**Background**

A packaging company runs its own guarded pick-and-place machines and pays for their repairs. It needs a new vertical axis: a linear-motor lift module with built-in weight compensation, hanging upright with the tool at the bottom. Most stoppages on the present axes come from broken trailing cables and leaking air lines.

**Goals**

- Payload 4 kg, centred on the tool face.
- Travel 195 mm between end stops, at least 170 mm of it usable.
- Thrust 51 N continuous and 255 N peak.
- Continuous duty, loaded or empty: 100 mm down and 100 mm up once a second, each move in 0.2 s.
- Repeatability 0.1 mm along the axis.
- With the power off, the full payload must not fall.
- The slide may run into either end under full thrust without breaking or jamming.
- Greasing without dismantling.

**Constraints**

- Room with the slide retracted: 600 x 125 x 130 mm, without the cable plug. Mass at most 7 kg.
- Machine face and tool face: four M5 on a 35 mm square, with 7 H7 seats for centring sleeves.
- Supply: the servo drive in the cabinet, 72 V DC and 15 A at most, with safe torque off and an M23 plug.
- The machine carries the module sideways at up to 10 m/s².
- Dry factory hall, 10 to 40 °C, with dust and carton fibre.
- 150 modules a year. This is a premium product: uptime counts before purchase price, but tooling must pay back at this volume.
- The maker is an automation builder with a general shop for sawing, turning, milling, sheet metal and welding. Outside firms do casting, moulding, printing, grinding, heat treatment and coating, and catalogue suppliers deliver motors, guides, seals and fasteners.

## Design

**What the motor must carry**

The moving parts come to about 2.1 kg, so the motor handles 6.1 kg with the payload. That weighs 60 N. A motor of 51 N continuous thrust can't hold it, let alone cycle it, so the weight has to be balanced.

With the weight balanced, 100 mm in 0.2 s needs 4 x 0.1 / 0.2² = 10 m/s², or 61 N. Two such moves a second average 61 x √0.4 = 39 N. Empty, the motor must hold 40 N against the compensation. With ±21 N for the moves, that averages √(40² + 0.4 x 21²) = 42 N. Both fit under 51 N.

**Balancing 60 N over the whole stroke**

An air cylinder would bring back the hoses. A steel coil spring that stays within 10 % of 60 N may change by only 12 N over 190 mm. It would have to be stretched by 54 / 12 x 190 = 855 mm first, which doesn't fit in 600 mm.

I take a sealed magnetic spring: a steel tube, 37 mm across and 230 long, with a magnet rod of 12 mm. It pulls in with 60 N, level within 10 % over the working range, and needs no supply.

**What moves and what stands still**

The motor is tubular, with coils in a 37 mm stator and magnets in a 20 mm slider, 500 long. The stator is 0.3 kg lighter than the slider, but if it moved it would need a trailing cable. So the slider moves and the stator stays in the block. The M23 receptacle sits on the stator, and no cable or hose moves with the slide.

The guide has the same choice. A fixed rail with moving carriages would need a frame about 300 mm long, reaching down into the work. Instead the rail moves, and two short size 15 carriages hang in a block only 147 mm long. The price is 0.49 kg of moving rail, and a slender one. At full reach the plate stands 280 mm ahead of the front carriage, and the carriages are 64 mm apart. There 40 N of side force bends the rail by 40 x 280² x (280 + 64) / (3 x 210,000 x 2,400) = 0.7 mm. The machine must let the tool settle before it places.

The spring lies 55 mm beside the rail, so its pull puts 60 x 55 / 64 = 52 N sideways on each carriage. A side force of 40 N at full reach puts about 220 N on the front one. Both are small against a catalogue rating of about 5 kN for this size.

**A block that opens at the motor's axis**

The carriages are screwed on from above, and the motor lies directly above them. In a one-piece block the screws could go in squarely only through holes in the top, and two of these would cut into the machine face's centring seats. I split the block at the motor's axis, and the four M4 screws then go in from the open half bore. Their heads end up below its surface.

The halves are dowelled, held by six M5 screws and bored together to 37 H7, so they stay a pair. Two small clamp pieces are drawn down against the stator by M5 screws at 2 Nm. That gives about 2 kN each, and friction of 0.1 on 4 kN already holds 400 N against the peak thrust of 255 N.

**Joining three parallel axes**

Rail, slider and spring rod are all tied to the front plate, and each has its own bearing. Bolted up rigidly, they would fight over any misalignment. The rail carries the side loads until its bend takes up the play of the other two. The slider is held by an M8 screw through spherical washers in a 10 mm hole. The spring rod's M5 screw has a 5.8 mm hole, so the rod can shift by 0.4 mm before it is tightened.

The plate and the spring arm stay 1 mm below the block's top face, and the plate 1 mm inside the side away from the spring, so they run clear of whatever these faces are bolted to.

**Running into the ends**

The motor's thrust falls from 255 N at rest to nothing at 3.9 m/s. If it drives 6.1 kg through the whole stroke, the slide reaches about 2.8 m/s and 24 J. Both ends stop on polyurethane seated in the block.

- Going out, a steel plate on the rail's rear end meets a channel 32 mm long. I estimate 11.5 mm of give at 5 kN, which takes 5,000 x 0.0115 / 2 = 29 J. A channel of 25 mm would take only 22.5 J. The block's base runs 7 mm further back than its top, to keep the channel from buckling. The plate sees about 320 MPa beside its hole, where stainless steel 303 might take a slight set. So it is made of quenched and tempered 42CrMo4, which yields only above 650 MPa.
- Coming in, a shoe on the rail meets a block 20 mm long, estimated at 8 mm and 7.7 kN. The front plate then still stands 10 mm from the wiper.

The outward crash tries to tear the plate off the rail. At 5,000 / 6.1 = 820 m/s² the slider, payload and small parts put about 165 Nm on the joint, taken about the rail's lower edge. One M6 screw in the rail's end, with 8.3 kN of preload, resists only 52 Nm. The shoe on top of the rail gives a second M6 higher up, and together they hold 8.3 x (6.25 + 18.5) = 205 Nm. The shoe's own M5 screw pulls it onto the rail with 8 kN, 20 mm behind the rail's end, which with the lower M6 gives 212 Nm. The shoe is aluminium 7075, because steel there would come too close to the magnet slider.

**Making 150 a year**

Castings or extrusions would need tools, and every seat and bore would still be machined. So the block halves, front plate, spring clamp, arm, shoe and rear stop are milled from bar. The clamp pieces, spring caps and a 4 mm spacer sleeve are turned. The polyurethane stops are sawn from channel and strip. Most aluminium is 6061-T6, anodised black.

Motor, slider, wiper, magnetic spring, guide, seals, breather, nipples and coupling washers are bought.

**Keeping fibre out and grease in**

Polyurethane lips wipe the slider at both ends of the stator and the spring rod at its front cap. A cap with an O-ring covers the spring's rear. It breathes through a sintered filter, because in a closed cap thinning air behind the rod would pull with up to 5 N.

Two 8 mm holes in the block's side lead to the carriages' nipples, and the wiper has its own. So has the spring's front cap, or the spring would have to run on its first grease. This nipple feeds the rod between its bearing and its lip.

**Assembly and service**

The stops are glued in first. Then the guide is screwed into the base, the shoe goes onto the rail, and the top half closes the block. Next come the stator, clamp pieces, wiper, rear stop, slider and front plate, then the spring clamp, spring, caps and arm. The spring's front cap is screwed home and then turned back, by less than a turn, until its nipple faces away from the block's top. The slider's and rod's screws are tightened last, with the slide on the front buffer, where a spanner reaches the flats of both.

The wiper comes off once the front plate is removed. Changing the guide means opening the block, which I accept for its short length.

**Check against the brief**

- Payload and duty: met by calculation, when loaded with 39 N against 51 N. Empty, the 42 N rise to √(46² + 0.4 x 21²) = 48 N if the spring is 10 % strong. Without the breather, thinning air behind the rod would add 5 N at full reach and make it about 52 N. The 48 N are only 6 % under the rating, so the motor's temperature must be checked on the empty duty at 40 °C.
- Travel: met, 195 mm between stops and 190 mm usable, against 170 mm asked.
- Thrust: met by the motor's rating of 51 N and 255 N; at 17 N/A it takes 3 A and 15 A.
- Repeatability: to be tested.
- Power off: missed. 60 N balances the full payload almost exactly, but a spring 10 % weak leaves 6 N to friction, and there is no brake. With less than 3 kg the slide is drawn in. The block needs a brake on the rail that closes without current and holds 120 N either way, twice the loaded slide's weight. Its feed, length and mass, with 1 kg still free, have to be worked out.
- End stops: to be tested both ways. Half force times give is 31 J coming in and 29 J going out, against 24 J, but force and give are estimates. A full inward crash also runs the slider's spanner flats 3 mm under the wiper's lip, so they must be shortened or the plate set further forward. The outward one bends the rail too, and the stress in rail and slider has to be worked out.
- Greasing: met for guide, slider and spring when the module hangs by its top face. If the module is bolted by the side away from the spring, the guide's grease holes are covered, so the wall needs openings there and at the wiper's nipple.
- Size: met without the brake, 520 x 110 x 117 mm of 600 x 125 x 130 mm.
- Mass: met by estimate without the brake, 5.7 to 6 kg of 7 kg, to be weighed.
- Faces and supply: met, with four M5 and 7 H7 seats on 35 x 35 mm and 15 A at 72 V, except for the brake's feed, as all nine contacts of the M23 receptacle are taken. A bracket on the top face must leave room for the plug, which points forward over it.
- Sideways acceleration: to be tested. The payload alone bends the rail by the 0.7 mm above, the slide's own mass adds to that, and the sleeves of slider and spring rod then take part of the load. Their share must be calculated and, if it wears them, the rail stiffened.
- Dust: to be tested. The guide's bay is open below and relies on the carriages' end seals. If the spring's seals are airtight, thinning air behind the rod adds up to 5 N at full reach. The breather cures this only while its filter stays clear of fibre, which the test must show.
- Uptime: not shown. The duty runs 0.2 m a second, about 6,300 km a year, over which the wear of bearings and lips has to be tested.
- Cost: not costed; prices, machining times and any die for the polyurethane channel are still to be established.

The model that follows still lacks the brake. No module may be released before it is in.

design.py (build123d, millimetres) builds the pieces and their assembly, and ends with product, the parts list, where each made piece names the folder of its shop programs. Its other words: bodies: what moves as one, the first standing still; joins: how the copies of a body hold; joints: a tree, each at 0 in the pose drawn; flexible: thin and springy; stops: copies that meet at the end of a range; cables: drawn only; order: each copy with the way it comes from, and how far; show: about six seconds of the product at work; stands: false if it is held, hung or bolted down; mounted: what a wall, door or bench holds; part_of: the larger machine; in_place: wound, tied or threaded where it sits; yearly: how many are made in a year; spec: the ratings, loads, sizes and flows of such a product; drives: what moves each axis; tools: tool points with their payload. Part 1 of 2:

FILE: design.py
"""Linear motor lift module, 37 mm frame, with a sealed magnetic spring for weight compensation.

x runs along the stroke from the block's front face, y = 0 is the motor's axis, and the spring lies on the -y side.
"""

import math

from build123d import *


# ---- Threads and standard fittings
PITCH = {2: 0.4, 3: 0.5, 4: 0.7, 5: 0.8, 6: 1.0, 8: 1.25}
CLEARANCE = {4: 4.5, 5: 5.5, 6: 6.6}
CAP_HEAD = {4: (7, 3), 5: (8.5, 4), 6: (10, 5), 8: (13, 6)}  # ISO 4762: head and key
DRILL_POINT = 140
EDGE, FINE_EDGE, LEAD_IN = 0.5, 0.3, 0.7
GRID = 35  # machine and tool faces: four M5 on 35 x 35, each under a 7 H7 seat for a centring sleeve
GRID_THREAD, SLEEVE_D, SLEEVE_L, SLEEVE_BORE, SLEEVE_SEAT = 10, 7, 3, 5.3, 1.6
DOWEL_D, DOWEL_L, DOWEL_HOLE, DOWEL_TIGHT, DOWEL_PLAY = 4, 12, 7, 0.02, 0.03  # ISO 2338 m6, tight in the base and a close fit in the top
CORNER_D, CORNER_IN, SLOT_PLAY = 4, 0.5, 0.1  # corner reliefs and side play of the pockets that take square pieces

# ---- Block, split at the motor's axis; its halves are bored together and stay a pair
AXIS_Z = 51
BLOCK_L, BLOCK_W, HALF_H = 140, 60, 24
BORE_D, BORE_PLAY = 37, 0.04  # 37 H7, for the stator and the spring
TIE_PITCH_X, TIE_PITCH_Y, TIE_SEAT_D, TIE_SEAT = 55, 45, 10, 8
WEDGE_PITCH, WEDGE_Y, WEDGE_D, WEDGE_TOP = 80, -22, 12, 19
PIN_PITCH_X, PIN_PITCH_Y = 104, 26
LABEL_L, LABEL_W, LABEL_DEPTH, LABEL_T, LABEL_GAP = 52, 23, 0.6, 0.5, 0.3
LABEL_RELIEF_D, LABEL_RELIEF_IN = 3, 0.5
WEDGE_L, WEDGE_PLAY, WEDGE_SEAT_D, WEDGE_SEAT, WEDGE_BORE = 15, 0.1, 9, 5.2, 5.3
TIE_THREAD, DOWELS = 13, [(-25, -24), (25, 24)]
BASE_H, BAY_L, BAY_W, BAY_R, WALL_T, RAIL_GAP = 50, 105, 50, 7, 8, 0.5  # the carriages' bay, between the two walls that carry the buffers
SLOT_DEPTH, SLOT_RELIEF, CAR_SEAT_D, CAR_GRIP = 2, 0.4, 7.5, 3.5  # the carriages' seat, with its datum edge on the spring's side
NOTCH_DEPTH, NOTCH_GAP, GREASE_HOLE_D = 3, 0.3, 8

# ---- Guide: size 15 profile rail, tapped from below, in two short carriages
RAIL_W, RAIL_H, RAIL_L = 15, 12.5, 399
RAIL_FLANK = [(RAIL_W / 2 - inset, z) for inset, z in ((0, 0), (0, 3.5), (2, 5.2), (2, 7.3), (0, 9), (0, 11.2), (1.3, RAIL_H))]
CAR_PITCH, CAR_HOLES = 64, 26
RAIL_PLAY = 0.03
RAIL_THREAD, FOOT_HOLES, FOOT_START, FOOT_PITCH, FOOT_THREAD = 15, 6, 20, 60, 7
GUIDE_H, CAR_W, CAR_H, CAR_BODY_L, CAR_CAP_L, CAR_THREAD = 24, 34, 19.5, 23, 8.5, 6
CAP_SCREW_Y, CAP_SCREW_DROP, CAP_SCREW_SEAT, CAP_SCREW_L, CAP_THREAD = 12.5, 12, 2, 10, 5
NIPPLE_DROP, NIPPLE_THREAD = 7, 4

# ---- Front plate, rail shoe and slider coupling
PLATE_X, PLATE_T = 50, 15
SET_BACK = 1  # keeps the plate and the arm clear of whatever the block's faces are bolted to
WORK_IN, WORK_OUT = 2, 192  # software limits: clear of both buffers, magnets fill every coil, and the spring's force is level within 10 %
SHOE_L, SHOE_H, HEEL_T, SHOE_THREAD, SHOE_SEAT_D, SHOE_SEAT = 37, 12, 3, 14, 9.5, 5.2
SIDE_THREAD, RAIL_POCKET, RAIL_SEAT_D, RAIL_SEAT = 12, 5, 11, 6.4
COUPLING_BORE, COUPLING_SEAT_D, COUPLING_SEAT, SOCKET_D, RECESS = 10, 19, 9.5, 16, 1
WASHER_D, WASHER_BORE, WASHER_R, WASHER_H = 17, 8.4, 12, 3.2  # DIN 6319 C
CONE_D, CONE_BORE, CONE_H, CONE_ANGLE = 14.5, 9.6, 3.5, 120  # DIN 6319 D
DISC_D, DISC_BORE, DISC_T = 16, 8.2, 0.6  # DIN 2093; its cone is drawn pressed flat

# ---- End stops: two polyurethane buffers on the block, each for the 24 J that the motor can put into the slide within its stroke
STOP_W, STOP_H, STOP_T, STOP_R = 24, 20, 6, 1
STOP_SLOT, BUFFER_SEAT = 1, 2
PAD_L, PAD_ROOM_W, PAD_ROOM_TOP, PAD_FORCE = 32, 30, 24, 5000  # going out: 90 Shore A, gives 11.5 at that force; its room keeps it from buckling
BASE_TAIL = 7  # the base runs on behind the top by this, so that only 4 of the pad stand out of its room
BUFFER_L, BUFFER_W, BUFFER_H, BUFFER_FORCE = 20, 16, 10, 7700  # coming in: 95 Shore A, gives 8 at that force, and 5 when the spring throws the empty slide home

# ---- Stator, measured back from its nose
STATOR_X, STATOR_L, YOKE_L = 20, 230, 192
BOX_X, BOX_L, BOX_LOW, BOX_TOP, BOX_RECESS = 191, 36, 7, 30, 1.5
RIDGE_L, RIDGE_W, RIDGE_H, RIDGE_TOP, RIDGE_R = 16, 11, 8, 21.5, 2.5
TAG_L, TAG_H, TAG_Z, TAG_T = 27, 14, 19, 0.3
YOKE_BORE, BOBBIN_D, BOBBIN_L, BOBBIN_END = 33, 23.5, 212, 4
LINER_D, RUN_PLAY, LIP_D, LIP_L = 22, 0.1, 26, 5
COILS, COIL_PITCH, COIL_W, COIL_D, COIL_START = 12, 10, 9, 31, 8
BOARD_START, BOARD_L, BOARD_W, BOARD_T, BOARD_Z = 132, 74, 17, 1, 13
HALL_START, THERMISTOR_AT, WINDOW_L, WINDOW_W, BOX_WALL, BOX_ROOF = 142, 134, 18, 15, 6, 2

# ---- Angled M23 receptacle, measured from the middle of its flange's underside
FLANGE_W, FLANGE_T, FLANGE_HOLES = 26, 2.5, 19.8
NECK_D, COLLAR_D, COLLAR_H = 22, 23, 6
BARREL_Z, BARREL_D, BARREL_REAR, BARREL_FRONT, BARREL_FLAT = 25.5, 24.5, -13.5, 19, 11.2
LATCH_X, LATCH_Z, LATCH_L, LATCH_W, LATCH_FLOOR = 3, 20.5, 12, 4, 10.8
NOSE_D, NOSE_END, BARREL_BORE, NOSE_GROOVE_D, NOSE_GROOVE_W = 23, 38, 20, 21.5, 2
NECK_BORE, INSERT_START, INSERT_FLOOR, INSERT_BORE = 17, 17, 26, 17.6
CONTACT_START, CONTACT_L, CONTACT_R, POWER_D, SIGNAL_D = 14, 21, 6, 2, 1

# ---- Slider and wiper
SLIDER_D, SLIDER_L, SLIDER_FLATS, SLIDER_FLAT_L = 20, 500, 17, 8
WIPER_D, WIPER_L, WIPER_CHAMFER, WIPER_SCREW_X, WIPER_SCREW_L = 45, 32, 3, 11, 4
SLIDER_BORE, POLES, MAGNET_L, SPACER_L, PLUG_HEAD, SLIDER_THREAD = 19, 22, 16, 4, 12, 16
WIPER_DEPTH, WIPER_NIPPLE_X, WIPER_NIPPLE_D, WIPER_NIPPLE_L = 20.5, 24, 6, 6

# ---- Magnetic spring and its caps
SPRING_Y, SPRING_DROP, SPRING_X, SPRING_L = -55, 18, 4, 230
SPRING_THREAD_D, SPRING_PITCH, SPRING_THREAD_L, RUN_OUT_D, RUN_OUT_W = 36, 1.5, 33, 34, 2
ROD_D, ROD_L, ROD_FLATS, ROD_FLAT_L = 12, 290, 10, 7
FRONT_CAP_D, FRONT_CAP_L = 45, 38
REAR_CAP_D, REAR_CAP_L, REAR_CAP_EDGE = 44, 70, 1
BAND_W, FILM_T, STICKER_W, STICKER_START, STICKER_ARC = 7, 0.1, 13, 60, 110
SPRING_BORE, SPRING_LINER_D, SPRING_MAGNET_L, SPRING_COLLAR = 29, 18, 220, 3
ROD_BORE, ROD_PLUG_L, ROD_THREAD = 11, 25, 14
FRONT_CAP_DEPTH, RELIEF_D, RELIEF_W, ROD_HOLE = 25, 36.6, 4, 13
SEAL_D, SEAL_SEAT, SEAL_NECK_D, SEAL_WALL, SEAL_L = 20, 5, 17.5, 1.5, 8  # closed groove for a snap-in wiper, ISO 6195 type A for a 12 rod
SEAL_TIGHT, SEAL_PINCH, SEAL_PLAY = 0.1, 0.6, 0.1  # the lip bends over the rod, by well more than the rod can run off centre
REAR_CAP_BORE, REAR_CAP_DEPTH, ROOM_D, ROOM_DEPTH, CAP_SET_AT, CAP_SET_L = 37.1, 20, 30, 67, 6, 3
CORD, GROOVE_D, GROOVE_W, GROOVE_AT = 1.5, 39.4, 2, 12  # O-ring 37 x 1.5
CAP_NIPPLE_X, NIPPLE_SEAT_D, NIPPLE_SEAT = 28.5, 6.5, 0.3  # the front cap's nipple, of the same kind as the carriages'
BREATHER_AT, BREATHER_SEAT_D, BREATHER_SEAT = 50, 10, 0.6
BREATHER_THREAD, BREATHER_KEY, BREATHER_HEX, BREATHER_D, BREATHER_L = 4, 8, 3, 6.5, 9

# ---- Spring clamp and arm
CLAMP_L, CLAMP_H, SLIT_W, BAR_L, BAR_H = 60, 65, 5, 100, 20
PINCH_X, PINCH_DROP, PINCH_SEAT_D, PINCH_SEAT = (18, 39), 7.5, 10, 5.5
BAR_SEAT_D, BAR_SEAT = 9.5, 8.5
ARM_LEG, ARM_H, ARM_TIP, ARM_FILLET, ARM_TIP_R, ARM_TOP_R = 16, 20, 10, 6.5, 5, 1.5
ARM_SEAT_D, ARM_SEAT = 9.5, 5.2
SPACER_D, SPACER_BORE, SPACER_GAP = 10, 5.3, 4
ROD_SCREW_HOLE = 5.8  # lets the rod find its own place by 0.4 before its screw is tightened

# ---- Sizes that follow
BODY_D = BORE_D - BORE_PLAY
LINER_L = STATOR_L - LIP_L
DOWEL_PILOT = DOWEL_D - 0.2
LABEL_RELIEFS = [(a * (LABEL_L / 2 - LABEL_RELIEF_IN), b * (LABEL_W / 2 - LABEL_RELIEF_IN)) for a in (-1, 1) for b in (-1, 1)]
PLATE_W, PLATE_H = BLOCK_W - 2 * SET_BACK, AXIS_Z + HALF_H - SET_BACK
CAR_Z = AXIS_Z - HALF_H
RAIL_Z = CAR_Z - GUIDE_H
RAIL_FRONT = PLATE_X + RAIL_POCKET - HEEL_T
RAIL_REAR = RAIL_FRONT - RAIL_L
RAIL_MID = RAIL_Z + RAIL_H / 2
RAIL_TOP = RAIL_Z + RAIL_H
SHOE_MID = RAIL_TOP + SHOE_H / 2
BAY_X = -WALL_T - BAY_L / 2
CAR_X = [BAY_X + side * CAR_PITCH / 2 for side in (1, -1)]
NIPPLE_X = [BAY_X + side * (CAR_PITCH - CAR_BODY_L - CAR_CAP_L) / 2 for side in (1, -1)]
PAD_WALL_X = BAY_X - BAY_L / 2 - WALL_T
PAD_H, PAD_WALL = STOP_H - AXIS_Z + BASE_H, (STOP_W - RAIL_W) / 2 - RAIL_GAP
PINS = [(a * PIN_PITCH_X / 2, b * PIN_PITCH_Y / 2) for a in (-1, 1) for b in (-1, 1)]
TIES = [(i * TIE_PITCH_X, side * TIE_PITCH_Y / 2) for i in (-1, 0, 1) for side in (-1, 1)]
WEDGES = [(side * WEDGE_PITCH / 2, WEDGE_Y) for side in (-1, 1)]
CAR_SCREWS = [(x + BLOCK_L / 2, side * CAR_HOLES / 2) for x in CAR_X for side in (-1, 1)]
GRID_PAIR = [-GRID / 2, GRID / 2]
TOOL_Z = PLATE_H / 2 - AXIS_Z
CONE_SLOPE = math.tan(math.radians(90 - CONE_ANGLE / 2))
WASHER_SINK = math.sqrt(WASHER_R**2 - (WASHER_BORE / 2) ** 2) - WASHER_H  # from the sphere's centre to the flat face
WASHER_PROUD = WASHER_R * math.hypot(1, CONE_SLOPE) - CONE_D / 2 * CONE_SLOPE - WASHER_SINK  # flat face above the cone's rim
CONE_X = PLATE_X + RECESS - CONE_H
SLIDER_X = CONE_X - WASHER_PROUD - DISC_T
SOCKET_X = PLATE_T - COUPLING_SEAT + math.sqrt(WASHER_R**2 - (SOCKET_D / 2) ** 2)  # the centre of the plate's spherical seat, from its back
OUTER_WASHER_X = PLATE_X + SOCKET_X - WASHER_SINK
POLE_PITCH = MAGNET_L + SPACER_L
PLUG_L = (SLIDER_L - POLES * POLE_PITCH - SPACER_L) / 2
SPRING_Z = AXIS_Z - SPRING_DROP
SPRING_REAR = SPRING_X - SPRING_L
ROD_X = PLATE_X - SPACER_GAP
ROD_MAGNET_L = ROD_X - ROD_PLUG_L + (WORK_IN + WORK_OUT) / 2 - (SPRING_X - SPRING_L / 2)  # its rear end stays 15 inside the tube's magnet at both software limits
CLAMP_SIDE = -SPRING_Y - BLOCK_W / 2  # from the spring's axis to the block's side
CLAMP_TOP = HALF_H + SPRING_DROP
ARM_SIDE, ARM_TOP = CLAMP_SIDE + SET_BACK, CLAMP_TOP - SET_BACK
ARM_SLEEVES = [z - SET_BACK for z in GRID_PAIR]  # above the motor's axis
BAR_SCREWS = [(BLOCK_L / 2 + x, SPRING_DROP + GRID / 2) for x in GRID_PAIR]
PINCHES = [(x, CLAMP_TOP - PINCH_DROP) for x in PINCH_X]
FLANGE_Z = BOX_TOP - BOX_RECESS
POWER_PINS = [(CONTACT_R * math.cos(math.radians(a)), CONTACT_R * math.sin(math.radians(a))) for a in (30, 70, 110, 150)]
SIGNAL_PINS = [(0, 0), *((CONTACT_R * math.cos(math.radians(a)), CONTACT_R * math.sin(math.radians(a))) for a in (205, 250, 290, 335))]
STROKE_IN = BUFFER_L - BUFFER_SEAT - (RAIL_FRONT + HEEL_T - SHOE_L)
STROKE_OUT = PAD_WALL_X + BUFFER_SEAT - PAD_L - (RAIL_REAR + STOP_SLOT)

ON_TOP = (Align.CENTER, Align.CENTER, Align.MIN)
BELOW = (Align.CENTER, Align.CENTER, Align.MAX)
AHEAD = (Align.MIN, Align.CENTER, Align.CENTER)


# ---- Features that many pieces share
def bore(d, depth):
    """A flat-bottomed hole at each of the current locations."""
    Cylinder(d / 2, depth, align=BELOW, mode=Mode.SUBTRACT)


def point_depth(d):
    return d / 2 / math.tan(math.radians(DRILL_POINT / 2))


def drilled(d, depth):
    """A blind hole that ends in the drill's point."""
    bore(d, depth)
    with Locations((0, 0, -depth)):
        Cone(0, d / 2, point_depth(d), align=BELOW, mode=Mode.SUBTRACT)


def core_depth(size, depth):
    return depth + 2 * PITCH[size]


def tapped(size, depth):
    """A blind thread with the rest of its core hole."""
    bore(size, depth)
    drilled(size - PITCH[size], core_depth(size, depth))


def grid_hole(depth=GRID_THREAD):
    """An M5 mounting thread under the seat of a centring sleeve."""
    bore(SLEEVE_D, SLEEVE_SEAT)
    tapped(5, depth)


def dowel_hole(d):
    bore(d, DOWEL_HOLE)
    drilled(DOWEL_PILOT, DOWEL_HOLE + 1)


def side_face(y):
    """The face at y that looks away from y = 0; its own x and y lie along the piece's x and z."""
    return Plane(origin=(0, y, 0), x_dir=(1 if y < 0 else -1, 0, 0), z_dir=(0, y, 0))


def half_section(*corners):
    """The outline through (x, diameter) corners, to be revolved about X."""
    with BuildSketch() as section:
        Polygon(*[(x, d / 2) for x, d in corners], align=None)
    return section.sketch


def make_ring(outer, inner, length):
    """A plain ring or, with no bore, a disc; it reaches back along -x."""
    with BuildPart() as ring:
        with BuildSketch(Plane.YZ):
            Circle(outer / 2)
            if inner:
                Circle(inner / 2, mode=Mode.SUBTRACT)
        extrude(amount=-length)
    return ring.part


def stator_bore(tail=0):
    front, mouth = BLOCK_L / 2, BORE_D + 2 * LEAD_IN
    rear = -front - tail
    return half_section((rear, 0), (rear, mouth), (rear + LEAD_IN, BORE_D), (front - LEAD_IN, BORE_D), (front, mouth), (front, 0))


def rail_section(play=0):
    with BuildSketch() as section:
        Polygon(*RAIL_FLANK, *[(-y, z) for y, z in reversed(RAIL_FLANK)], align=None)
        if play:
            offset(amount=play, kind=Kind.INTERSECTION)
    return section.sketch


def pocket_corners(width, top):
    return [(side * ((width + SLOT_PLAY) / 2 - CORNER_IN), top - CORNER_IN) for side in (-1, 1)]


def open_pocket(x, width, top):
    """The outline at x of a pocket that is open below; a square piece lies against its roof, clear of its corners."""
    with BuildSketch(Plane.YZ.offset(x), mode=Mode.PRIVATE) as pocket:
        with Locations((0, top)):
            Rectangle(width + SLOT_PLAY, AXIS_Z, align=(Align.CENTER, Align.MAX))
        with Locations(*pocket_corners(width, top)):
            Circle(CORNER_D / 2)
    return pocket.sketch


# ---- Pieces that the shop makes
def make_block_top():
    with BuildPart() as top:
        with BuildSketch():
            plan = Rectangle(BLOCK_L, BLOCK_W)
            chamfer(plan.vertices(), EDGE)
        extrude(amount=HALF_H)
        chamfer(top.edges().filter_by(Plane.XY), EDGE)
        revolve(stator_bore(), Axis.X, mode=Mode.SUBTRACT)
        with Locations((0, 0, HALF_H)):
            with Locations(*TIES):
                bore(CLEARANCE[5], HALF_H)
                bore(TIE_SEAT_D, TIE_SEAT)
            with Locations(*WEDGES):
                bore(WEDGE_D, HALF_H)
            with Locations(*PINS):  # pin holes for a fan or a cable holder
                dowel_hole(DOWEL_D + DOWEL_PLAY)
            with GridLocations(GRID, GRID, 2, 2):
                grid_hole()
            Box(LABEL_L, LABEL_W, LABEL_DEPTH, align=BELOW, mode=Mode.SUBTRACT)
            with Locations(*LABEL_RELIEFS):
                bore(LABEL_RELIEF_D, LABEL_DEPTH)
        with BuildSketch(Plane.YZ.offset(-BLOCK_L / 2)):  # the stator's ridge stops in this notch, which also clocks it
            with Locations((0, RIDGE_TOP + NOTCH_GAP)):
                RectangleRounded(RIDGE_W + SLOT_PLAY, RIDGE_H, RIDGE_R, align=(Align.CENTER, Align.MAX))
        extrude(amount=NOTCH_DEPTH, mode=Mode.SUBTRACT)
        with Locations(side_face(-BLOCK_W / 2), side_face(BLOCK_W / 2)):
            with Locations(*[(x, GRID / 2) for x in GRID_PAIR]):
                grid_hole()
        with Locations(*[Location((x, y, 0), (180, 0, 0)) for x, y in DOWELS]):
            dowel_hole(DOWEL_D + DOWEL_PLAY)
    return top.part


def make_block_base():
    bay, pad_wall, rail_roof = BAY_X + BLOCK_L / 2, PAD_WALL_X + BLOCK_L / 2, RAIL_TOP + RAIL_GAP - AXIS_Z
    with BuildPart() as base:
        with BuildSketch():
            with Locations((-BASE_TAIL / 2, 0)):
                plan = Rectangle(BLOCK_L + BASE_TAIL, BLOCK_W)
            chamfer(plan.vertices(), EDGE)
        extrude(amount=-BASE_H)
        chamfer(base.edges().filter_by(Plane.XY), EDGE)
        revolve(stator_bore(BASE_TAIL), Axis.X, mode=Mode.SUBTRACT)
        with BuildSketch(Plane.XY.offset(-HALF_H - SLOT_DEPTH)):  # the bay
            with Locations((bay, 0)):
                RectangleRounded(BAY_L, BAY_W, BAY_R)
        extrude(amount=-BASE_H, mode=Mode.SUBTRACT)
        with BuildSketch(Plane.XY.offset(-HALF_H)):  # the carriages' seat, run out at both ends
            with Locations((bay, SLOT_RELIEF / 2)):
                Rectangle(BAY_L, CAR_W + SLOT_RELIEF)
            with Locations((bay, 0)), GridLocations(BAY_L - 2 * BAY_R, 0, 2, 1):
                SlotOverall(BAY_W, 2 * BAY_R, rotation=90)
        extrude(amount=-SLOT_DEPTH, mode=Mode.SUBTRACT)
        with BuildSketch(Plane.XY.offset(rail_roof)):  # the rail's way; the front wall only bridges it
            Rectangle(BLOCK_L, RAIL_W + 2 * RAIL_GAP)
            Rectangle(BLOCK_L / 2, BAY_W, align=(Align.MIN, Align.CENTER))
        extrude(amount=-BASE_H, mode=Mode.SUBTRACT)
        with BuildSketch(Plane.YZ.offset(pad_wall)):  # the stop pad's room
            with Locations((0, PAD_ROOM_TOP - AXIS_Z)):
                RectangleRounded(PAD_ROOM_W, BASE_H, BAY_R, align=(Align.CENTER, Align.MAX))
        extrude(amount=-PAD_L, mode=Mode.SUBTRACT)
        extrude(open_pocket(pad_wall, STOP_W, STOP_H - AXIS_Z), amount=BUFFER_SEAT, mode=Mode.SUBTRACT)
        extrude(open_pocket(BLOCK_L / 2, BUFFER_W, SHOE_MID + BUFFER_H / 2 - AXIS_Z), amount=-BUFFER_SEAT, mode=Mode.SUBTRACT)
        with Locations(side_face(BLOCK_W / 2)):  # a grease gun reaches the carriages' nipples through these
            with Locations(*[(-x - BLOCK_L / 2, -HALF_H - NIPPLE_DROP) for x in NIPPLE_X]):
                bore(GREASE_HOLE_D, (BLOCK_W - BAY_W) / 2)
        with Locations(*TIES, *WEDGES):
            tapped(5, TIE_THREAD)
        with Locations(*CAR_SCREWS):
            bore(CLEARANCE[4], HALF_H)
            bore(CAR_SEAT_D, HALF_H - CAR_GRIP)
        with Locations(*DOWELS):
            dowel_hole(DOWEL_D - DOWEL_TIGHT)
        with Locations(side_face(-BLOCK_W / 2), side_face(BLOCK_W / 2)):  # lower row of the side grids
            with Locations(*[(x, -GRID / 2) for x in GRID_PAIR]):
                grid_hole()
    return base.part


def make_clamp_piece():
    """Its hollow flank is drawn down against the stator."""
    d = WEDGE_D - WEDGE_PLAY
    with BuildPart() as piece:
        Cylinder(d / 2, WEDGE_L, align=BELOW)
        chamfer(piece.edges().filter_by(GeomType.CIRCLE), FINE_EDGE)
        bore(WEDGE_BORE, WEDGE_L)
        bore(WEDGE_SEAT_D, WEDGE_SEAT)
        with BuildSketch(Plane.YZ):
            with Locations((-WEDGE_Y, -WEDGE_TOP)):
                Circle(BODY_D / 2)
        extrude(amount=d, both=True, mode=Mode.SUBTRACT)
    return piece.part


def make_front_plate():
    with BuildPart() as plate:
        with BuildSketch(Plane.YZ):
            with Locations((0, TOOL_Z)):
                outline = Rectangle(PLATE_W, PLATE_H)
            chamfer(outline.vertices(), EDGE)
        extrude(amount=PLATE_T)
        chamfer(plate.edges().filter_by(Plane.YZ), EDGE)
        with BuildSketch():  # the outer spherical washer bears on the whole of this seat, and swivels in it
            with Locations((SOCKET_X, 0)):
                Circle(WASHER_R)
            Rectangle(PLATE_T - COUPLING_SEAT, WASHER_R, align=Align.MIN, mode=Mode.INTERSECT)
        revolve(axis=Axis.X, mode=Mode.SUBTRACT)
        with Locations(Plane.YZ.offset(RECESS)):
            bore(COUPLING_SEAT_D, RECESS)
        extrude(open_pocket(0, RAIL_W, RAIL_TOP + SHOE_H - AXIS_Z), amount=RAIL_POCKET, mode=Mode.SUBTRACT)  # takes the shoe and the rail's end
        with Locations(Plane.YZ.offset(PLATE_T)):
            bore(COUPLING_BORE, PLATE_T)
            bore(COUPLING_SEAT_D, COUPLING_SEAT)
            with Locations((0, RAIL_MID - AXIS_Z), (0, SHOE_MID - AXIS_Z)):
                bore(CLEARANCE[6], PLATE_T)
                bore(RAIL_SEAT_D, RAIL_SEAT)
            with Locations((0, TOOL_Z)), GridLocations(GRID, GRID, 2, 2):  # tool face
                grid_hole()
        with Locations(side_face(-PLATE_W / 2)):
            with Locations(*[(PLATE_T / 2, z) for z in ARM_SLEEVES]):
                grid_hole(SIDE_THREAD)
    return plate.part


def make_rail_shoe():
    """Lies on the rail with its heel over the rail's end, braces the front plate, and strikes the front buffer. Its origin is on the upper edge of that end."""
    with BuildPart() as shoe:
        with BuildSketch(Plane.XZ):
            with Locations((HEEL_T, 0)):
                Rectangle(SHOE_L, SHOE_H, align=(Align.MAX, Align.MIN))
                Rectangle(HEEL_T, RAIL_H, align=Align.MAX)
        extrude(amount=RAIL_W / 2, both=True)
        with Locations((-FOOT_START, 0, SHOE_H)):
            bore(CLEARANCE[5], SHOE_H)
            bore(SHOE_SEAT_D, SHOE_SEAT)
        with Locations(Plane.YZ.offset(HEEL_T)):
            with Locations((0, -RAIL_H / 2)):
                bore(CLEARANCE[6], HEEL_T)
            with Locations((0, SHOE_H / 2)):
                tapped(6, SHOE_THREAD)
    return shoe.part


def make_spring_clamp():
    jaw, mouth = CLAMP_SIDE - SLIT_W / 2, BORE_D + 2 * LEAD_IN
    with BuildPart() as clamp:
        with Locations((0, 0, CLAMP_TOP)):
            Box(CLAMP_L, 2 * CLAMP_SIDE, CLAMP_H, align=(Align.MIN, Align.CENTER, Align.MAX))
        chamfer(clamp.edges(), FINE_EDGE)
        with BuildPart(mode=Mode.PRIVATE) as bar:  # runs on from the inner jaw
            with Locations((BAR_L, CLAMP_SIDE, CLAMP_TOP)):
                Box(BAR_L - CLAMP_L / 2, jaw, BAR_H, align=Align.MAX)
            chamfer([*bar.edges().group_by(Axis.X)[-1], bar.edges().filter_by(Axis.X).group_by(Axis.Z)[-1].sort_by(Axis.Y)[-1]], FINE_EDGE)
        add(bar.part)
        Box(CLAMP_L, SLIT_W, CLAMP_TOP, align=(Align.MIN, Align.CENTER, Align.MIN), mode=Mode.SUBTRACT)
        revolve(half_section((0, 0), (0, mouth), (LEAD_IN, BORE_D), (CLAMP_L - LEAD_IN, BORE_D), (CLAMP_L, mouth), (CLAMP_L, 0)), Axis.X, mode=Mode.SUBTRACT)
        with Locations(side_face(-CLAMP_SIDE)):
            with Locations(*PINCHES):
                bore(PINCH_SEAT_D, PINCH_SEAT)
                bore(CLEARANCE[5], CLAMP_SIDE)
                bore(5, 2 * CLAMP_SIDE)  # M5 through the inner jaw
            with Locations(*BAR_SCREWS):  # the rear one is reached through the outer jaw
                bore(BAR_SEAT_D, jaw + SLIT_W + BAR_SEAT)
                bore(CLEARANCE[5], 2 * CLAMP_SIDE)
        with Locations(side_face(CLAMP_SIDE)):
            with Locations(*[(-x, z) for x, z in BAR_SCREWS]):
                bore(SLEEVE_D, SLEEVE_SEAT)
    return clamp.part


def arm_corners():
    """The arm's outline as (y, z, corner radius), clockwise seen from the tool face."""
    leg = ARM_SIDE - ARM_LEG
    return [(ARM_SIDE, ARM_TOP, EDGE), (ARM_SIDE, -ARM_H / 2, EDGE), (-ARM_TIP, -ARM_H / 2, ARM_TIP_R), (-ARM_TIP, ARM_H / 2, ARM_TIP_R),
            (leg, ARM_H / 2, ARM_FILLET), (leg, ARM_TOP, ARM_TOP_R)]


def make_spring_arm():
    with BuildPart() as arm:
        with BuildSketch(Plane.YZ):
            with BuildLine():
                corners = arm_corners()
                FilletPolyline(*[c[:2] for c in corners], radius=[c[2] for c in corners], close=True)
            make_face()
        extrude(amount=PLATE_T, dir=(1, 0, 0))
        chamfer(arm.edges().filter_by(Plane.YZ), FINE_EDGE)
        with Locations(Plane.YZ.offset(PLATE_T)):
            bore(ROD_SCREW_HOLE, PLATE_T)
            bore(ARM_SEAT_D, ARM_SEAT)
        with Locations(side_face(ARM_SIDE)):
            with Locations(*[(-PLATE_T / 2, SPRING_DROP + z) for z in ARM_SLEEVES]):
                bore(SLEEVE_D, SLEEVE_SEAT)
        with Locations(Plane.XZ.offset(ARM_LEG - ARM_SIDE)), Locations((PLATE_T / 2, SPRING_DROP + ARM_SLEEVES[1])):
            bore(CLEARANCE[5], ARM_LEG)
            bore(ARM_SEAT_D, ARM_SEAT)
    return arm.part


def make_front_cap():
    """Screws onto the spring's M36 x 1.5 nose; its mouth is at x = 0."""
    d, length, floor, groove = FRONT_CAP_D, FRONT_CAP_L, FRONT_CAP_DEPTH, FRONT_CAP_L - SEAL_WALL
    with BuildPart() as cap:
        revolve(half_section((0, SPRING_THREAD_D + EDGE), (0, d - 2 * EDGE), (EDGE, d), (length - EDGE, d), (length, d - 2 * EDGE),
                             (length, SEAL_NECK_D + 2 * EDGE), (length - EDGE, SEAL_NECK_D), (groove, SEAL_NECK_D), (groove, SEAL_D),
                             (groove - SEAL_SEAT, SEAL_D), (groove - SEAL_SEAT, ROD_HOLE),
                             (floor, ROD_HOLE), (floor, RELIEF_D), (floor - RELIEF_W, RELIEF_D), (floor - RELIEF_W, SPRING_THREAD_D),
                             (EDGE / 2, SPRING_THREAD_D)), Axis.X)
        with Locations(Location((CAP_NIPPLE_X, 0, -d / 2), (180, 0, 0))):  # M3 for the nipple, and its way to the rod
            bore(NIPPLE_SEAT_D, NIPPLE_SEAT)
            bore(3, NIPPLE_THREAD + 1)
            bore(2, d / 2)
    return cap.part


def make_rear_cap():
    """Closes the room that the rod runs back into; its mouth is at x = 0."""
    d, length, seat = REAR_CAP_D, REAR_CAP_L, REAR_CAP_BORE
    with BuildPart() as cap:
        revolve(half_section((0, seat + 2 * EDGE), (0, d - 2 * EDGE), (-EDGE, d), (REAR_CAP_EDGE - length, d), (-length, d - 2 * REAR_CAP_EDGE), (-length, 0),
                             (-ROOM_DEPTH, 0), (-ROOM_DEPTH, ROOM_D), (-REAR_CAP_DEPTH, ROOM_D), (-REAR_CAP_DEPTH, seat),
                             (-GROOVE_AT - GROOVE_W, seat), (-GROOVE_AT - GROOVE_W, GROOVE_D), (-GROOVE_AT, GROOVE_D), (-GROOVE_AT, seat),
                             (-3 * EDGE, seat)), Axis.X)
        with Locations(Location((-CAP_SET_AT, 0, -d / 2), (180, 0, 0))):  # M3 for the set screw, outside the sealed room
            bore(3, d / 4)
        with Locations(Location((-BREATHER_AT, 0, -d / 2), (180, 0, 0))):  # M5 for the breather, into the rod's room
            bore(BREATHER_SEAT_D, BREATHER_SEAT)
            bore(5, d / 4)
    return cap.part


def make_spacer_sleeve():
    with BuildPart() as sleeve:
        with BuildSketch(Plane.YZ):
            Circle(SPACER_D / 2)
        extrude(amount=-SPACER_GAP)
        chamfer(sleeve.edges().filter_by(GeomType.CIRCLE), FINE_EDGE)
        with Locations(Plane.YZ):
            bore(SPACER_BORE, SPACER_GAP)
    return sleeve.part


def make_rear_stop():
    """Its origin is on the rail's end face, level with the floor."""
    with BuildPart() as stop:
        with BuildSketch(Plane.YZ.offset(STOP_SLOT)):
            RectangleRounded(STOP_W, STOP_H, STOP_R, align=(Align.CENTER, Align.MIN))
        extrude(amount=-STOP_T)
        Box(STOP_SLOT, RAIL_W + SLOT_PLAY, 2 * STOP_H, align=AHEAD, mode=Mode.SUBTRACT)
        with Locations(Plane.YZ), Locations((0, RAIL_MID)):
            bore(CLEARANCE[6], STOP_T)
    return stop.part


def make_stop_pad():
    """A channel that straddles the rail; its origin is on the top edge of its seated end."""
    with BuildPart() as pad:
        with BuildSketch(Plane.YZ):
            Rectangle(STOP_W, PAD_H, align=(Align.CENTER, Align.MAX))
            with Locations((0, -PAD_WALL)):
                Rectangle(STOP_W - 2 * PAD_WALL, PAD_H, align=(Align.CENTER, Align.MAX), mode=Mode.SUBTRACT)
        extrude(amount=-PAD_L)
    return pad.part


def make_front_buffer():
    """Lies between the rail and the wiper."""
    with BuildPart() as buffer:
        Box(BUFFER_L, BUFFER_W, BUFFER_H, align=AHEAD)
    return buffer.part


# ---- The stator, a bought unit
def lead_window():
    with Locations((-BOX_X, 0, BOARD_Z)):
        Box(WINDOW_L, WINDOW_W, BORE_D, align=ON_TOP, mode=Mode.SUBTRACT)


def make_stator_yoke():
    with BuildPart() as yoke:
        revolve(half_section((0, YOKE_BORE), (0, BODY_D - 2 * LEAD_IN), (-LEAD_IN, BODY_D), (-YOKE_L, BODY_D), (-YOKE_L, YOKE_BORE)), Axis.X)
        lead_window()
    return yoke.part


def make_stator_end_cap():
    with BuildPart() as cap:
        revolve(half_section((-YOKE_L, YOKE_BORE), (-YOKE_L, BODY_D), (-STATOR_L + 1, BODY_D), (-STATOR_L, BODY_D - 2), (-STATOR_L, LIP_D),
                             (-LINER_L, LIP_D), (-LINER_L, LINER_D), (-BOBBIN_L, LINER_D), (-BOBBIN_L, YOKE_BORE)), Axis.X)
        lead_window()
    return cap.part


def make_bobbin():
    with BuildPart() as bobbin:
        with BuildSketch():
            Rectangle(BOBBIN_L, BOBBIN_D / 2, align=(Align.MAX, Align.MIN))
            Rectangle(COIL_START, YOKE_BORE / 2, align=(Align.MAX, Align.MIN))
            with Locations((-BOBBIN_L, 0)):
                Rectangle(BOBBIN_END, YOKE_BORE / 2, align=(Align.MIN, Align.MIN))
            with Locations(*[(-COIL_START - COIL_W - i * COIL_PITCH, 0) for i in range(COILS)]):
                Rectangle(COIL_PITCH - COIL_W, COIL_D / 2, align=(Align.MAX, Align.MIN))
        revolve(axis=Axis.X)
        with Locations(*[(-BOARD_START - BOARD_L / 2, side * (BOARD_W / 2 - 1), BOARD_Z) for side in (-1, 1)]):  # ledges for the board
            Box(BOARD_L, 2, 6, align=BELOW)
        with Locations(Plane.YZ):
            bore(LINER_D, BOBBIN_L)
    return bobbin.part


def make_sensor_board():
    """The laminate with its amplifier, type memory and their passives; the origin is under its front edge."""
    with BuildPart() as board:
        Box(BOARD_L, BOARD_W, BOARD_T, align=(Align.MAX, Align.CENTER, Align.MIN))
        with Locations((-24, 0, BOARD_T), (-38, 0, BOARD_T)):
            Box(5, 4.4, 1.1, align=ON_TOP)
        with Locations((-31, 0, BOARD_T)), GridLocations(5, 9, 5, 2):
            Box(1.6, 0.8, 0.5, align=ON_TOP)
    return board.part


def make_chip(height):
    with BuildPart() as chip:
        Box(3, 1.6, height, align=ON_TOP)
    return chip.part


def make_connector_housing():
    with BuildPart() as housing:
        with BuildSketch(Plane.XY.offset(BOX_LOW)):
            RectangleRounded(BOX_L, BORE_D, 1.5)
        extrude(amount=BOX_TOP - BOX_LOW)
        chamfer(housing.edges().group_by(Axis.Z)[-1], EDGE)
        with BuildSketch(Plane.YZ.offset(BOX_L / 2)):
            with Locations((0, RIDGE_TOP)):
                RectangleRounded(RIDGE_W, RIDGE_H, RIDGE_R, align=(Align.CENTER, Align.MAX))
        extrude(amount=RIDGE_L)
        with BuildSketch(Plane.YZ):
            Circle(BODY_D / 2)
        extrude(amount=BOX_L, both=True, mode=Mode.SUBTRACT)
        Box(BOX_L - 2 * BOX_WALL, WINDOW_W, FLANGE_Z - BOX_ROOF, align=ON_TOP, mode=Mode.SUBTRACT)
        with BuildSketch(Plane.XY.offset(BOX_TOP)):
            RectangleRounded(FLANGE_W + 2, FLANGE_W + 2, 4)
        extrude(amount=-BOX_RECESS, mode=Mode.SUBTRACT)
        with Locations((0, 0, FLANGE_Z)):
            bore(NECK_BORE, BOX_ROOF)
            with GridLocations(FLANGE_HOLES, FLANGE_HOLES, 2, 2):
                bore(2.5, 5)
        with Locations(side_face(-BORE_D / 2)), Locations((0, TAG_Z)):  # recess for the rating plate
            Box(TAG_L + 2 * LABEL_GAP, TAG_H + 2 * LABEL_GAP, TAG_T, align=BELOW, mode=Mode.SUBTRACT)
    return housing.part


def make_rating_plate():
    with BuildPart() as plate:
        Box(TAG_L, TAG_H, TAG_T, align=BELOW)
    return plate.part


def make_connector_shell():
    barrel_axis = Axis((0, 0, BARREL_Z), (1, 0, 0))
    with BuildPart() as shell:
        with BuildSketch():
            RectangleRounded(FLANGE_W, FLANGE_W, 3)
        extrude(amount=FLANGE_T)
        Cylinder(COLLAR_D / 2, COLLAR_H, align=ON_TOP)
        Cylinder(NECK_D / 2, BARREL_Z, align=ON_TOP)
        revolve(Pos(0, 0, BARREL_Z) * half_section(
            (BARREL_REAR, 0), (BARREL_REAR, BARREL_D - 2), (BARREL_REAR + 1, BARREL_D), (BARREL_FRONT - 2, BARREL_D),
            (BARREL_FRONT - 2, NOSE_D), (BARREL_FRONT - 1.2, NOSE_D), (BARREL_FRONT - 1.2, BARREL_D), (BARREL_FRONT + 1, BARREL_D),
            (BARREL_FRONT + 1, NOSE_GROOVE_D), (BARREL_FRONT + 1 + NOSE_GROOVE_W, NOSE_GROOVE_D), (BARREL_FRONT + 1 + NOSE_GROOVE_W, NOSE_D + 0.6), (BARREL_FRONT + 10, NOSE_D + 0.6),
            (BARREL_FRONT + 10.5, NOSE_D), (NOSE_END - LEAD_IN, NOSE_D), (NOSE_END, NOSE_D - 2 * LEAD_IN), (NOSE_END, 0)), barrel_axis)
        with Locations((BARREL_REAR, 0, BARREL_Z + BARREL_FLAT)):  # the flat along its back
            Box(BARREL_FRONT - BARREL_REAR - 2, BARREL_D, 2, align=(Align.MIN, Align.CENTER, Align.MIN), mode=Mode.SUBTRACT)
        with Locations((BARREL_FRONT - 5, 0, BARREL_Z + BARREL_FLAT)):  # the dimple that lines up the plug
            bore(2.5, 0.5)
        for side in (-1, 1):  # latch recesses
            with BuildSketch(side_face(side * LATCH_FLOOR)):
                with Locations((-side * LATCH_X, LATCH_Z)):
                    SlotOverall(LATCH_L, LATCH_W, rotation=90)
            extrude(amount=3, mode=Mode.SUBTRACT)
        with Locations(Plane.YZ.offset(NOSE_END)), Locations((0, BARREL_Z)):
            bore(BARREL_BORE, NOSE_END - BARREL_REAR - 3)
        Cylinder(NECK_BORE / 2, BARREL_Z, align=ON_TOP, mode=Mode.SUBTRACT)
        with Locations((0, 0, FLANGE_T)), GridLocations(FLANGE_HOLES, FLANGE_HOLES, 2, 2):
            bore(2.7, FLANGE_T)
    return shell.part


def make_connector_insert():
    with BuildPart() as insert:
        revolve(half_section((INSERT_START, 0), (INSERT_START, BARREL_BORE), (NOSE_END, BARREL_BORE), (NOSE_END, INSERT_BORE),
                             (INSERT_FLOOR, INSERT_BORE), (INSERT_FLOOR, 0)), Axis.X)
        with Locations(Plane.YZ.offset(INSERT_FLOOR)):
            for pins, d in ((POWER_PINS, POWER_D), (SIGNAL_PINS, SIGNAL_D)):
                with Locations(*pins):
                    bore(d, INSERT_FLOOR - INSERT_START)
        with Locations((INSERT_FLOOR, 0, EDGE - INSERT_BORE / 2)):  # the key for the plug
            Box(NOSE_END - INSERT_FLOOR - 2, 2, 1.6, align=AHEAD)
    return insert.part


def make_lip(outer, inner, seat, length):
    """A wiper ring: its back sits in a seat behind x = 0, and its lip looks toward +x."""
    tip = length - seat
    with BuildPart() as lip:
        revolve(half_section((-seat, inner + 1), (-seat, outer), (0, outer), (0, inner + 3), (tip, inner + 1.2), (tip, inner),
                             (tip - 1, inner), (tip - 2.5, inner + 1)), Axis.X)
    return lip.part


# ---- The slider, the wiper and the spring, bought units
def make_plug(d, tube_bore, length, flats, flat_length, sides, size, thread):
    """The welded end of a slider, with a thread and spanner flats that run out on a slope."""
    with BuildPart() as plug:
        revolve(half_section((0, 0), (0, d - 2 * LEAD_IN), (-LEAD_IN, d), (-PLUG_HEAD, d), (-PLUG_HEAD, tube_bore), (-length, tube_bore), (-length, 0)), Axis.X)
        with Locations(Plane.YZ):
            tapped(size, thread)
        for side in range(sides):
            with BuildSketch(Plane.XY.rotated((side * 360 / sides, 0, 0))):
                Polygon((0, flats / 2), (0, d), (-flat_length, d), (-flat_length, d / 2), ((d - flats) / 2 - flat_length, flats / 2), align=None)
            extrude(amount=d, both=True, mode=Mode.SUBTRACT)
    return plug.part


def make_wiper_body():
    """Its back lies on the block's front face."""
    with BuildPart() as body:
        revolve(half_section((0, BORE_D + 2 * LEAD_IN), (0, WIPER_D - 2 * EDGE), (EDGE, WIPER_D), (WIPER_L - WIPER_CHAMFER, WIPER_D),
                             (WIPER_L, WIPER_D - 2 * WIPER_CHAMFER), (WIPER_L, LIP_D), (WIPER_L - LIP_L, LIP_D), (WIPER_L - LIP_L, LINER_D),
                             (WIPER_DEPTH, LINER_D), (WIPER_DEPTH, BORE_D), (LEAD_IN, BORE_D)), Axis.X)
        with Locations(side_face(-WIPER_D / 2)), Locations((WIPER_SCREW_X, 0)):
            bore(4, WIPER_D)
        with Locations(side_face(WIPER_D / 2)), Locations((-WIPER_NIPPLE_X, 0)):
            bore(WIPER_NIPPLE_D, WIPER_NIPPLE_L)
            bore(2, WIPER_D / 2)
    return body.part


def make_funnel_nipple():
    with BuildPart() as nipple:
        revolve(half_section((0, 4.5), (0, WIPER_NIPPLE_D), (-WIPER_NIPPLE_L, WIPER_NIPPLE_D), (-WIPER_NIPPLE_L, 1.5), (-1.5, 1.5)), Axis.X)
    return nipple.part


def make_spring_tube():
    shoulder = -SPRING_THREAD_L - RUN_OUT_W
    with BuildPart() as tube:
        revolve(half_section((0, SPRING_BORE), (0, SPRING_THREAD_D - 2), (-1, SPRING_THREAD_D), (-SPRING_THREAD_L, SPRING_THREAD_D),
                             (-SPRING_THREAD_L - EDGE, RUN_OUT_D), (shoulder, RUN_OUT_D), (shoulder - EDGE, BODY_D),
                             (-SPRING_L + LEAD_IN, BODY_D), (-SPRING_L, BODY_D - 2 * LEAD_IN), (-SPRING_L, SPRING_BORE)), Axis.X)
    return tube.part


def make_spring_liner():
    """The rod's plain bearing; its collars centre it in the tube and shut the magnet in, and the room in front of them is packed with grease."""
    collar, inner = (SPRING_L - SPRING_MAGNET_L) / 2, ROD_D + RUN_PLAY
    with BuildPart() as liner:
        revolve(half_section((0, inner), (0, SPRING_LINER_D), (SPRING_COLLAR - collar, SPRING_LINER_D), (SPRING_COLLAR - collar, SPRING_BORE), (-collar, SPRING_BORE), (-collar, SPRING_LINER_D),
                             (collar - SPRING_L, SPRING_LINER_D), (collar - SPRING_L, SPRING_BORE), (collar - SPRING_COLLAR - SPRING_L, SPRING_BORE),
                             (collar - SPRING_COLLAR - SPRING_L, SPRING_LINER_D), (-SPRING_L, SPRING_LINER_D), (-SPRING_L, inner)), Axis.X)
    return liner.part


def make_rod_seal():
    """Snaps into its groove, with its heel at x = 0."""
    heel, neck, edge = SEAL_SEAT - SEAL_PLAY, SEAL_NECK_D - 2 * SEAL_PLAY, ROD_D - SEAL_PINCH
    with BuildPart() as seal:
        revolve(half_section((0, ROD_HOLE), (0, SEAL_D + SEAL_TIGHT), (heel, SEAL_D + SEAL_TIGHT), (heel, neck), (SEAL_SEAT + SEAL_WALL, neck),
                             (SEAL_L, ROD_HOLE), (SEAL_L, edge), (SEAL_L - 1, edge), (heel, ROD_HOLE)), Axis.X)
    return seal.part


def make_spring_label():
    with BuildPart() as label:
        with BuildSketch():
            with Locations((0, BODY_D / 2)):
                Rectangle(STICKER_W, FILM_T, align=Align.MIN)
        revolve(axis=Axis.X, revolution_arc=STICKER_ARC)
    return label.part


# ---- The guide, a bought unit
def make_rail():
    """Its origin is under its front end."""
    with BuildPart() as rail:
        extrude(Plane.YZ * rail_section(), amount=RAIL_L, dir=(-1, 0, 0))
        with Locations(Location((0, 0, RAIL_H / 2), (0, 90, 0)), Location((-RAIL_L, 0, RAIL_H / 2), (0, -90, 0))):
            bore(6, RAIL_THREAD)
        with Locations(*[Location((-FOOT_START - i * FOOT_PITCH, 0, 0), (180, 0, 0)) for i in range(1, FOOT_HOLES)]):
            bore(5, FOOT_THREAD)
        with Locations((-FOOT_START, 0, RAIL_H)):  # the first hole is tapped through, for the shoe
            bore(5, RAIL_H)
    return rail.part


def make_carriage():
    """Its origin is in the middle of its mounting face."""
    with BuildPart() as carriage:
        Box(CAR_BODY_L, CAR_W, CAR_H, align=BELOW)
        chamfer(carriage.edges().filter_by(Axis.X), EDGE)
        extrude(Pos(0, 0, -GUIDE_H) * (Plane.YZ * rail_section(RAIL_PLAY)), amount=CAR_BODY_L, both=True, mode=Mode.SUBTRACT)
        with GridLocations(0, CAR_HOLES, 1, 2):
            bore(4, CAR_THREAD)
        with Locations(*[Location((way * CAR_BODY_L / 2, side * CAP_SCREW_Y, -CAP_SCREW_DROP), (0, way * 90, 0)) for way in (-1, 1) for side in (-1, 1)]):
            bore(2, CAP_THREAD)
    return carriage.part


def make_carriage_cap():
    """Turns the balls round and carries the end seal."""
    with BuildPart() as cap:
        with BuildSketch(Plane.YZ):
            with Locations((0, -EDGE)):
                RectangleRounded(CAR_W - 2 * EDGE, CAR_H - EDGE, 1.5, align=(Align.CENTER, Align.MAX))
        extrude(amount=CAR_CAP_L)
        extrude(Pos(0, 0, -GUIDE_H) * (Plane.YZ * rail_section(RAIL_PLAY)), amount=CAR_CAP_L, both=True, mode=Mode.SUBTRACT)
        for side in (-1, 1):  # grease ports
            with Locations(side_face(side * (CAR_W / 2 - EDGE))), Locations((-side * CAR_CAP_L / 2, -NIPPLE_DROP)):
                bore(3, NIPPLE_THREAD + 1)
        with Locations(Plane.YZ.offset(CAR_CAP_L)):
            with Locations(*[(side * CAP_SCREW_Y, -CAP_SCREW_DROP) for side in (-1, 1)]):
                bore(2.2, CAR_CAP_L)
                bore(4.2, CAP_SCREW_SEAT)
    return cap.part


def make_ball_nipple():
    with BuildPart() as nipple:
        revolve(half_section((-NIPPLE_THREAD, 0), (-NIPPLE_THREAD, 3), (3, 3), (3.5, 4), (5, 4), (5.5, 2.5), (5.5, 0)), Axis.X)
        with BuildSketch(Plane.YZ):
            RegularPolygon(2.5, 6, major_radius=False)
        extrude(amount=2)
    return nipple.part


# ---- Standard parts
def hex_socket(top, key, depth):
    with BuildSketch(Plane.XY.offset(top), mode=Mode.PRIVATE) as socket:
        RegularPolygon(key / 2, 6, major_radius=False)
    extrude(socket.sketch, amount=-depth, mode=Mode.SUBTRACT)


def make_cap_screw(size, length):
    head, key = CAP_HEAD[size]
    with BuildPart() as screw:
        Cylinder(head / 2, size, align=ON_TOP)
        Cylinder(size / 2, length, align=BELOW)
        rims = screw.edges().filter_by(GeomType.CIRCLE).sort_by(Axis.Z)
        chamfer([rims[0], rims[-1]], size / 12)
        hex_socket(size, key, 0.55 * size)
    return screw.part


def make_dome_screw(size, length, head, height, key):
    with BuildPart() as screw:
        with BuildSketch(Plane.XZ):
            with BuildLine():
                Polyline((0.65 * key, height), (0, height), (0, -length), (0.4 * size, -length), (size / 2, 0.1 * size - length), (size / 2, 0), (head / 2, 0), (head / 2, 0.15 * height))
                RadiusArc((head / 2, 0.15 * height), (0.65 * key, height), -0.55 * head)
            make_face()
        revolve(axis=Axis.Z)
        hex_socket(height, key, 0.6 * height)
    return screw.part


def make_set_screw(size, length):
    with BuildPart() as screw:
        Cylinder(size / 2, length, align=BELOW)
        chamfer(screw.edges().filter_by(GeomType.CIRCLE).sort_by(Axis.Z)[0], 0.12 * size)
        hex_socket(0, size / 2, 0.4 * length)
    return screw.part


def make_dowel():
    with BuildPart() as dowel:
        Cylinder(DOWEL_D / 2, DOWEL_L, align=ON_TOP)
        chamfer(dowel.edges().filter_by(GeomType.CIRCLE), 0.4)
    return dowel.part


def make_centring_sleeve():
    with BuildPart() as sleeve:
        Cylinder(SLEEVE_D / 2 - 0.01, SLEEVE_L)
        chamfer(sleeve.edges().filter_by(GeomType.CIRCLE), 0.2)
        Hole(SLEEVE_BORE / 2)
    return sleeve.part


def make_spherical_washer():
    """Its flat face is at x = 0 and its sphere looks toward +x."""
    with BuildPart() as washer:
        with BuildSketch():
            with Locations((-WASHER_SINK, 0)):
                Circle(WASHER_R)
            with Locations((0, WASHER_BORE / 2)):
                Rectangle(WASHER_R, (WASHER_D - WASHER_BORE) / 2, align=(Align.MIN, Align.MIN), mode=Mode.INTERSECT)
        revolve(axis=Axis.X)
    return washer.part


def make_conical_seat():
    with BuildPart() as seat:
        revolve(half_section((0, CONE_D), (0, WASHER_D), (CONE_H, WASHER_D), (CONE_H, CONE_BORE), ((CONE_D - CONE_BORE) / 2 * CONE_SLOPE, CONE_BORE)), Axis.X)
    return seat.part


def make_o_ring():
    with BuildPart() as ring:
        Torus((BORE_D + CORD) / 2, CORD / 2)
    return ring.part


def make_breather():
    """Its hexagon sits on z = 0, with the filter above it and the thread below."""
    with BuildPart() as breather:
        Cylinder(5 / 2, BREATHER_THREAD, align=BELOW)
        Cylinder(BREATHER_D / 2, BREATHER_L, align=ON_TOP)
        with BuildSketch():
            RegularPolygon(BREATHER_KEY / 2, 6, major_radius=False)
        extrude(amount=BREATHER_HEX)
        with Locations((0, 0, BREATHER_HEX)):
            bore(2, BREATHER_HEX + BREATHER_THREAD)
    return breather.part


def make_type_plate():
    with BuildPart() as plate:
        Box(LABEL_L - 2 * LABEL_GAP, LABEL_W - 2 * LABEL_GAP, LABEL_T, align=ON_TOP)
    return plate.part

if __name__ == "__main__":
    BACK, TO_FRONT, TO_REAR, TO_NEAR, TO_FAR = (0, 0, 180), (0, 90, 0), (0, -90, 0), (90, 0, 0), (-90, 0, 0)
    block = Location((-BLOCK_L / 2, 0, AXIS_Z))
    motor = Location((0, 0, AXIS_Z))
    stator = motor * Location((STATOR_X, 0, 0))
    connector = stator * Location((-BOX_X, 0, FLANGE_Z))
    barrel = connector * Location((0, 0, BARREL_Z))
    slider = motor * Location((SLIDER_X, 0, 0))
    spring = Location((0, SPRING_Y, SPRING_Z))
    clamp = spring * Location((-BLOCK_L, 0, 0))
    rod = spring * Location((ROD_X, 0, 0))
    rear_cap = spring * Location((SPRING_REAR + REAR_CAP_DEPTH, 0, 0))
    front_cap = spring * Location((SPRING_X - FRONT_CAP_DEPTH, 0, 0))
    cap_places = [Location((x, 0, CAR_Z), (0, 0, a)) * Location((CAR_BODY_L / 2, 0, 0)) for x in CAR_X for a in (0, 180)]
    arm_middle = PLATE_X + PLATE_T / 2

    clamp_piece, dowel, sleeve = make_clamp_piece(), make_dowel(), make_centring_sleeve()
    carriage, carriage_cap, ball_nipple = make_carriage(), make_carriage_cap(), make_ball_nipple()
    coil, hall_sensor = make_ring(COIL_D, BOBBIN_D, COIL_W), make_chip(BOARD_Z - BOBBIN_D / 2)
    power_pin, signal_pin = make_ring(POWER_D, 0, CONTACT_L), make_ring(SIGNAL_D, 0, CONTACT_L)
    magnet, pole_spacer = make_ring(SLIDER_BORE, 0, MAGNET_L), make_ring(SLIDER_BORE, 0, SPACER_L)
    slider_plug = make_plug(SLIDER_D, SLIDER_BORE, PLUG_L, SLIDER_FLATS, SLIDER_FLAT_L, 2, 8, SLIDER_THREAD)
    rod_plug = make_plug(ROD_D, ROD_BORE, ROD_PLUG_L, ROD_FLATS, ROD_FLAT_L, 4, 5, ROD_THREAD)
    slider_lip, washer = make_lip(LIP_D, SLIDER_D, LIP_L, LIP_L), make_spherical_washer()
    m4x8, m5x22, m5x25, m5x35, m6x16 = make_cap_screw(4, 8), make_cap_screw(5, 22), make_cap_screw(5, 25), make_cap_screw(5, 35), make_cap_screw(6, 16)
    flange_screw, cap_screw, set_screw = make_dome_screw(2.5, 7, 4.5, 1.5, 1.5), make_dome_screw(2, CAP_SCREW_L, 3.8, 1.3, 1.3), make_set_screw(4, WIPER_SCREW_L)

    assembly = Compound(children=[
        block * make_block_base(),  # Block base-1
        block * make_block_top(),  # Block top-1
        *[block * Location((x, y, -DOWEL_L / 2)) * dowel for x, y in DOWELS],  # Dowel
        *[block * Location((x, y, HALF_H - TIE_SEAT)) * m5x25 for x, y in TIES],  # Block screw
        *[block * Location((x, y, WEDGE_TOP)) * clamp_piece for x, y in WEDGES],  # Clamp piece
        *[block * Location((x, y, WEDGE_TOP - WEDGE_SEAT)) * m5x25 for x, y in WEDGES],  # Stator clamp screw
        block * Location((0, 0, HALF_H - LABEL_DEPTH)) * make_type_plate(),  # Type plate-1
        Location((PAD_WALL_X + BUFFER_SEAT, 0, STOP_H)) * make_stop_pad(),  # Stop pad-1
        Location((-BUFFER_SEAT, 0, SHOE_MID)) * make_front_buffer(),  # Front buffer-1

        Location((RAIL_FRONT, 0, RAIL_Z)) * make_rail(),  # Rail-1
        *[Location((x, 0, CAR_Z)) * carriage for x in CAR_X],  # Carriage
        *[place * carriage_cap for place in cap_places],  # Carriage end cap
        *[place * Location((CAR_CAP_L - CAP_SCREW_SEAT, side * CAP_SCREW_Y, -CAP_SCREW_DROP), TO_FRONT) * cap_screw for place in cap_places for side in (-1, 1)],  # End cap screw
        *[Location((x, CAR_W / 2 - EDGE, CAR_Z - NIPPLE_DROP), (0, 0, 90)) * ball_nipple for x in NIPPLE_X],  # Carriage nipple
        *[block * Location((x, y, CAR_GRIP - HALF_H)) * m4x8 for x, y in CAR_SCREWS],  # Carriage screw
        Location((RAIL_REAR, 0, 0)) * make_rear_stop(),  # Rear stop-1
        Location((RAIL_REAR + STOP_SLOT - STOP_T, 0, RAIL_MID), TO_REAR) * make_dome_screw(6, 16, 10.5, 3.3, 4),  # Stop screw-1
        Location((RAIL_FRONT, 0, RAIL_TOP)) * make_rail_shoe(),  # Rail shoe-1
        Location((RAIL_FRONT - FOOT_START, 0, RAIL_TOP + SHOE_H - SHOE_SEAT)) * make_cap_screw(5, 16),  # Shoe screw-1

        stator * make_stator_yoke(),  # Stator yoke-1
        stator * make_bobbin(),  # Bobbin-1
        *[stator * Location((-COIL_START - i * COIL_PITCH, 0, 0)) * coil for i in range(COILS)],  # Coil
        stator * make_ring(LINER_D, SLIDER_D + RUN_PLAY, LINER_L),  # Slider bearing-1
        stator * Location((-BOARD_START, 0, BOARD_Z)) * make_sensor_board(),  # Sensor board-1
        *[stator * Location((-HALL_START - i * POLE_PITCH / 2, 0, BOBBIN_D / 2)) * hall_sensor for i in (0, 1)],  # Hall sensor
        stator * Location((-THERMISTOR_AT, 0, BOARD_Z - 1)) * make_chip(1),  # Temperature sensor-1
        stator * make_stator_end_cap(),  # Stator end cap-1
        stator * Location((-STATOR_L, 0, 0), BACK) * slider_lip,  # Stator lip-1
        stator * Location((-BOX_X, 0, 0)) * make_connector_housing(),  # Connector housing-1
        stator * Location((-BOX_X, -BORE_D / 2, TAG_Z), TO_NEAR) * make_rating_plate(),  # Rating plate-1
        connector * make_connector_shell(),  # Connector shell-1
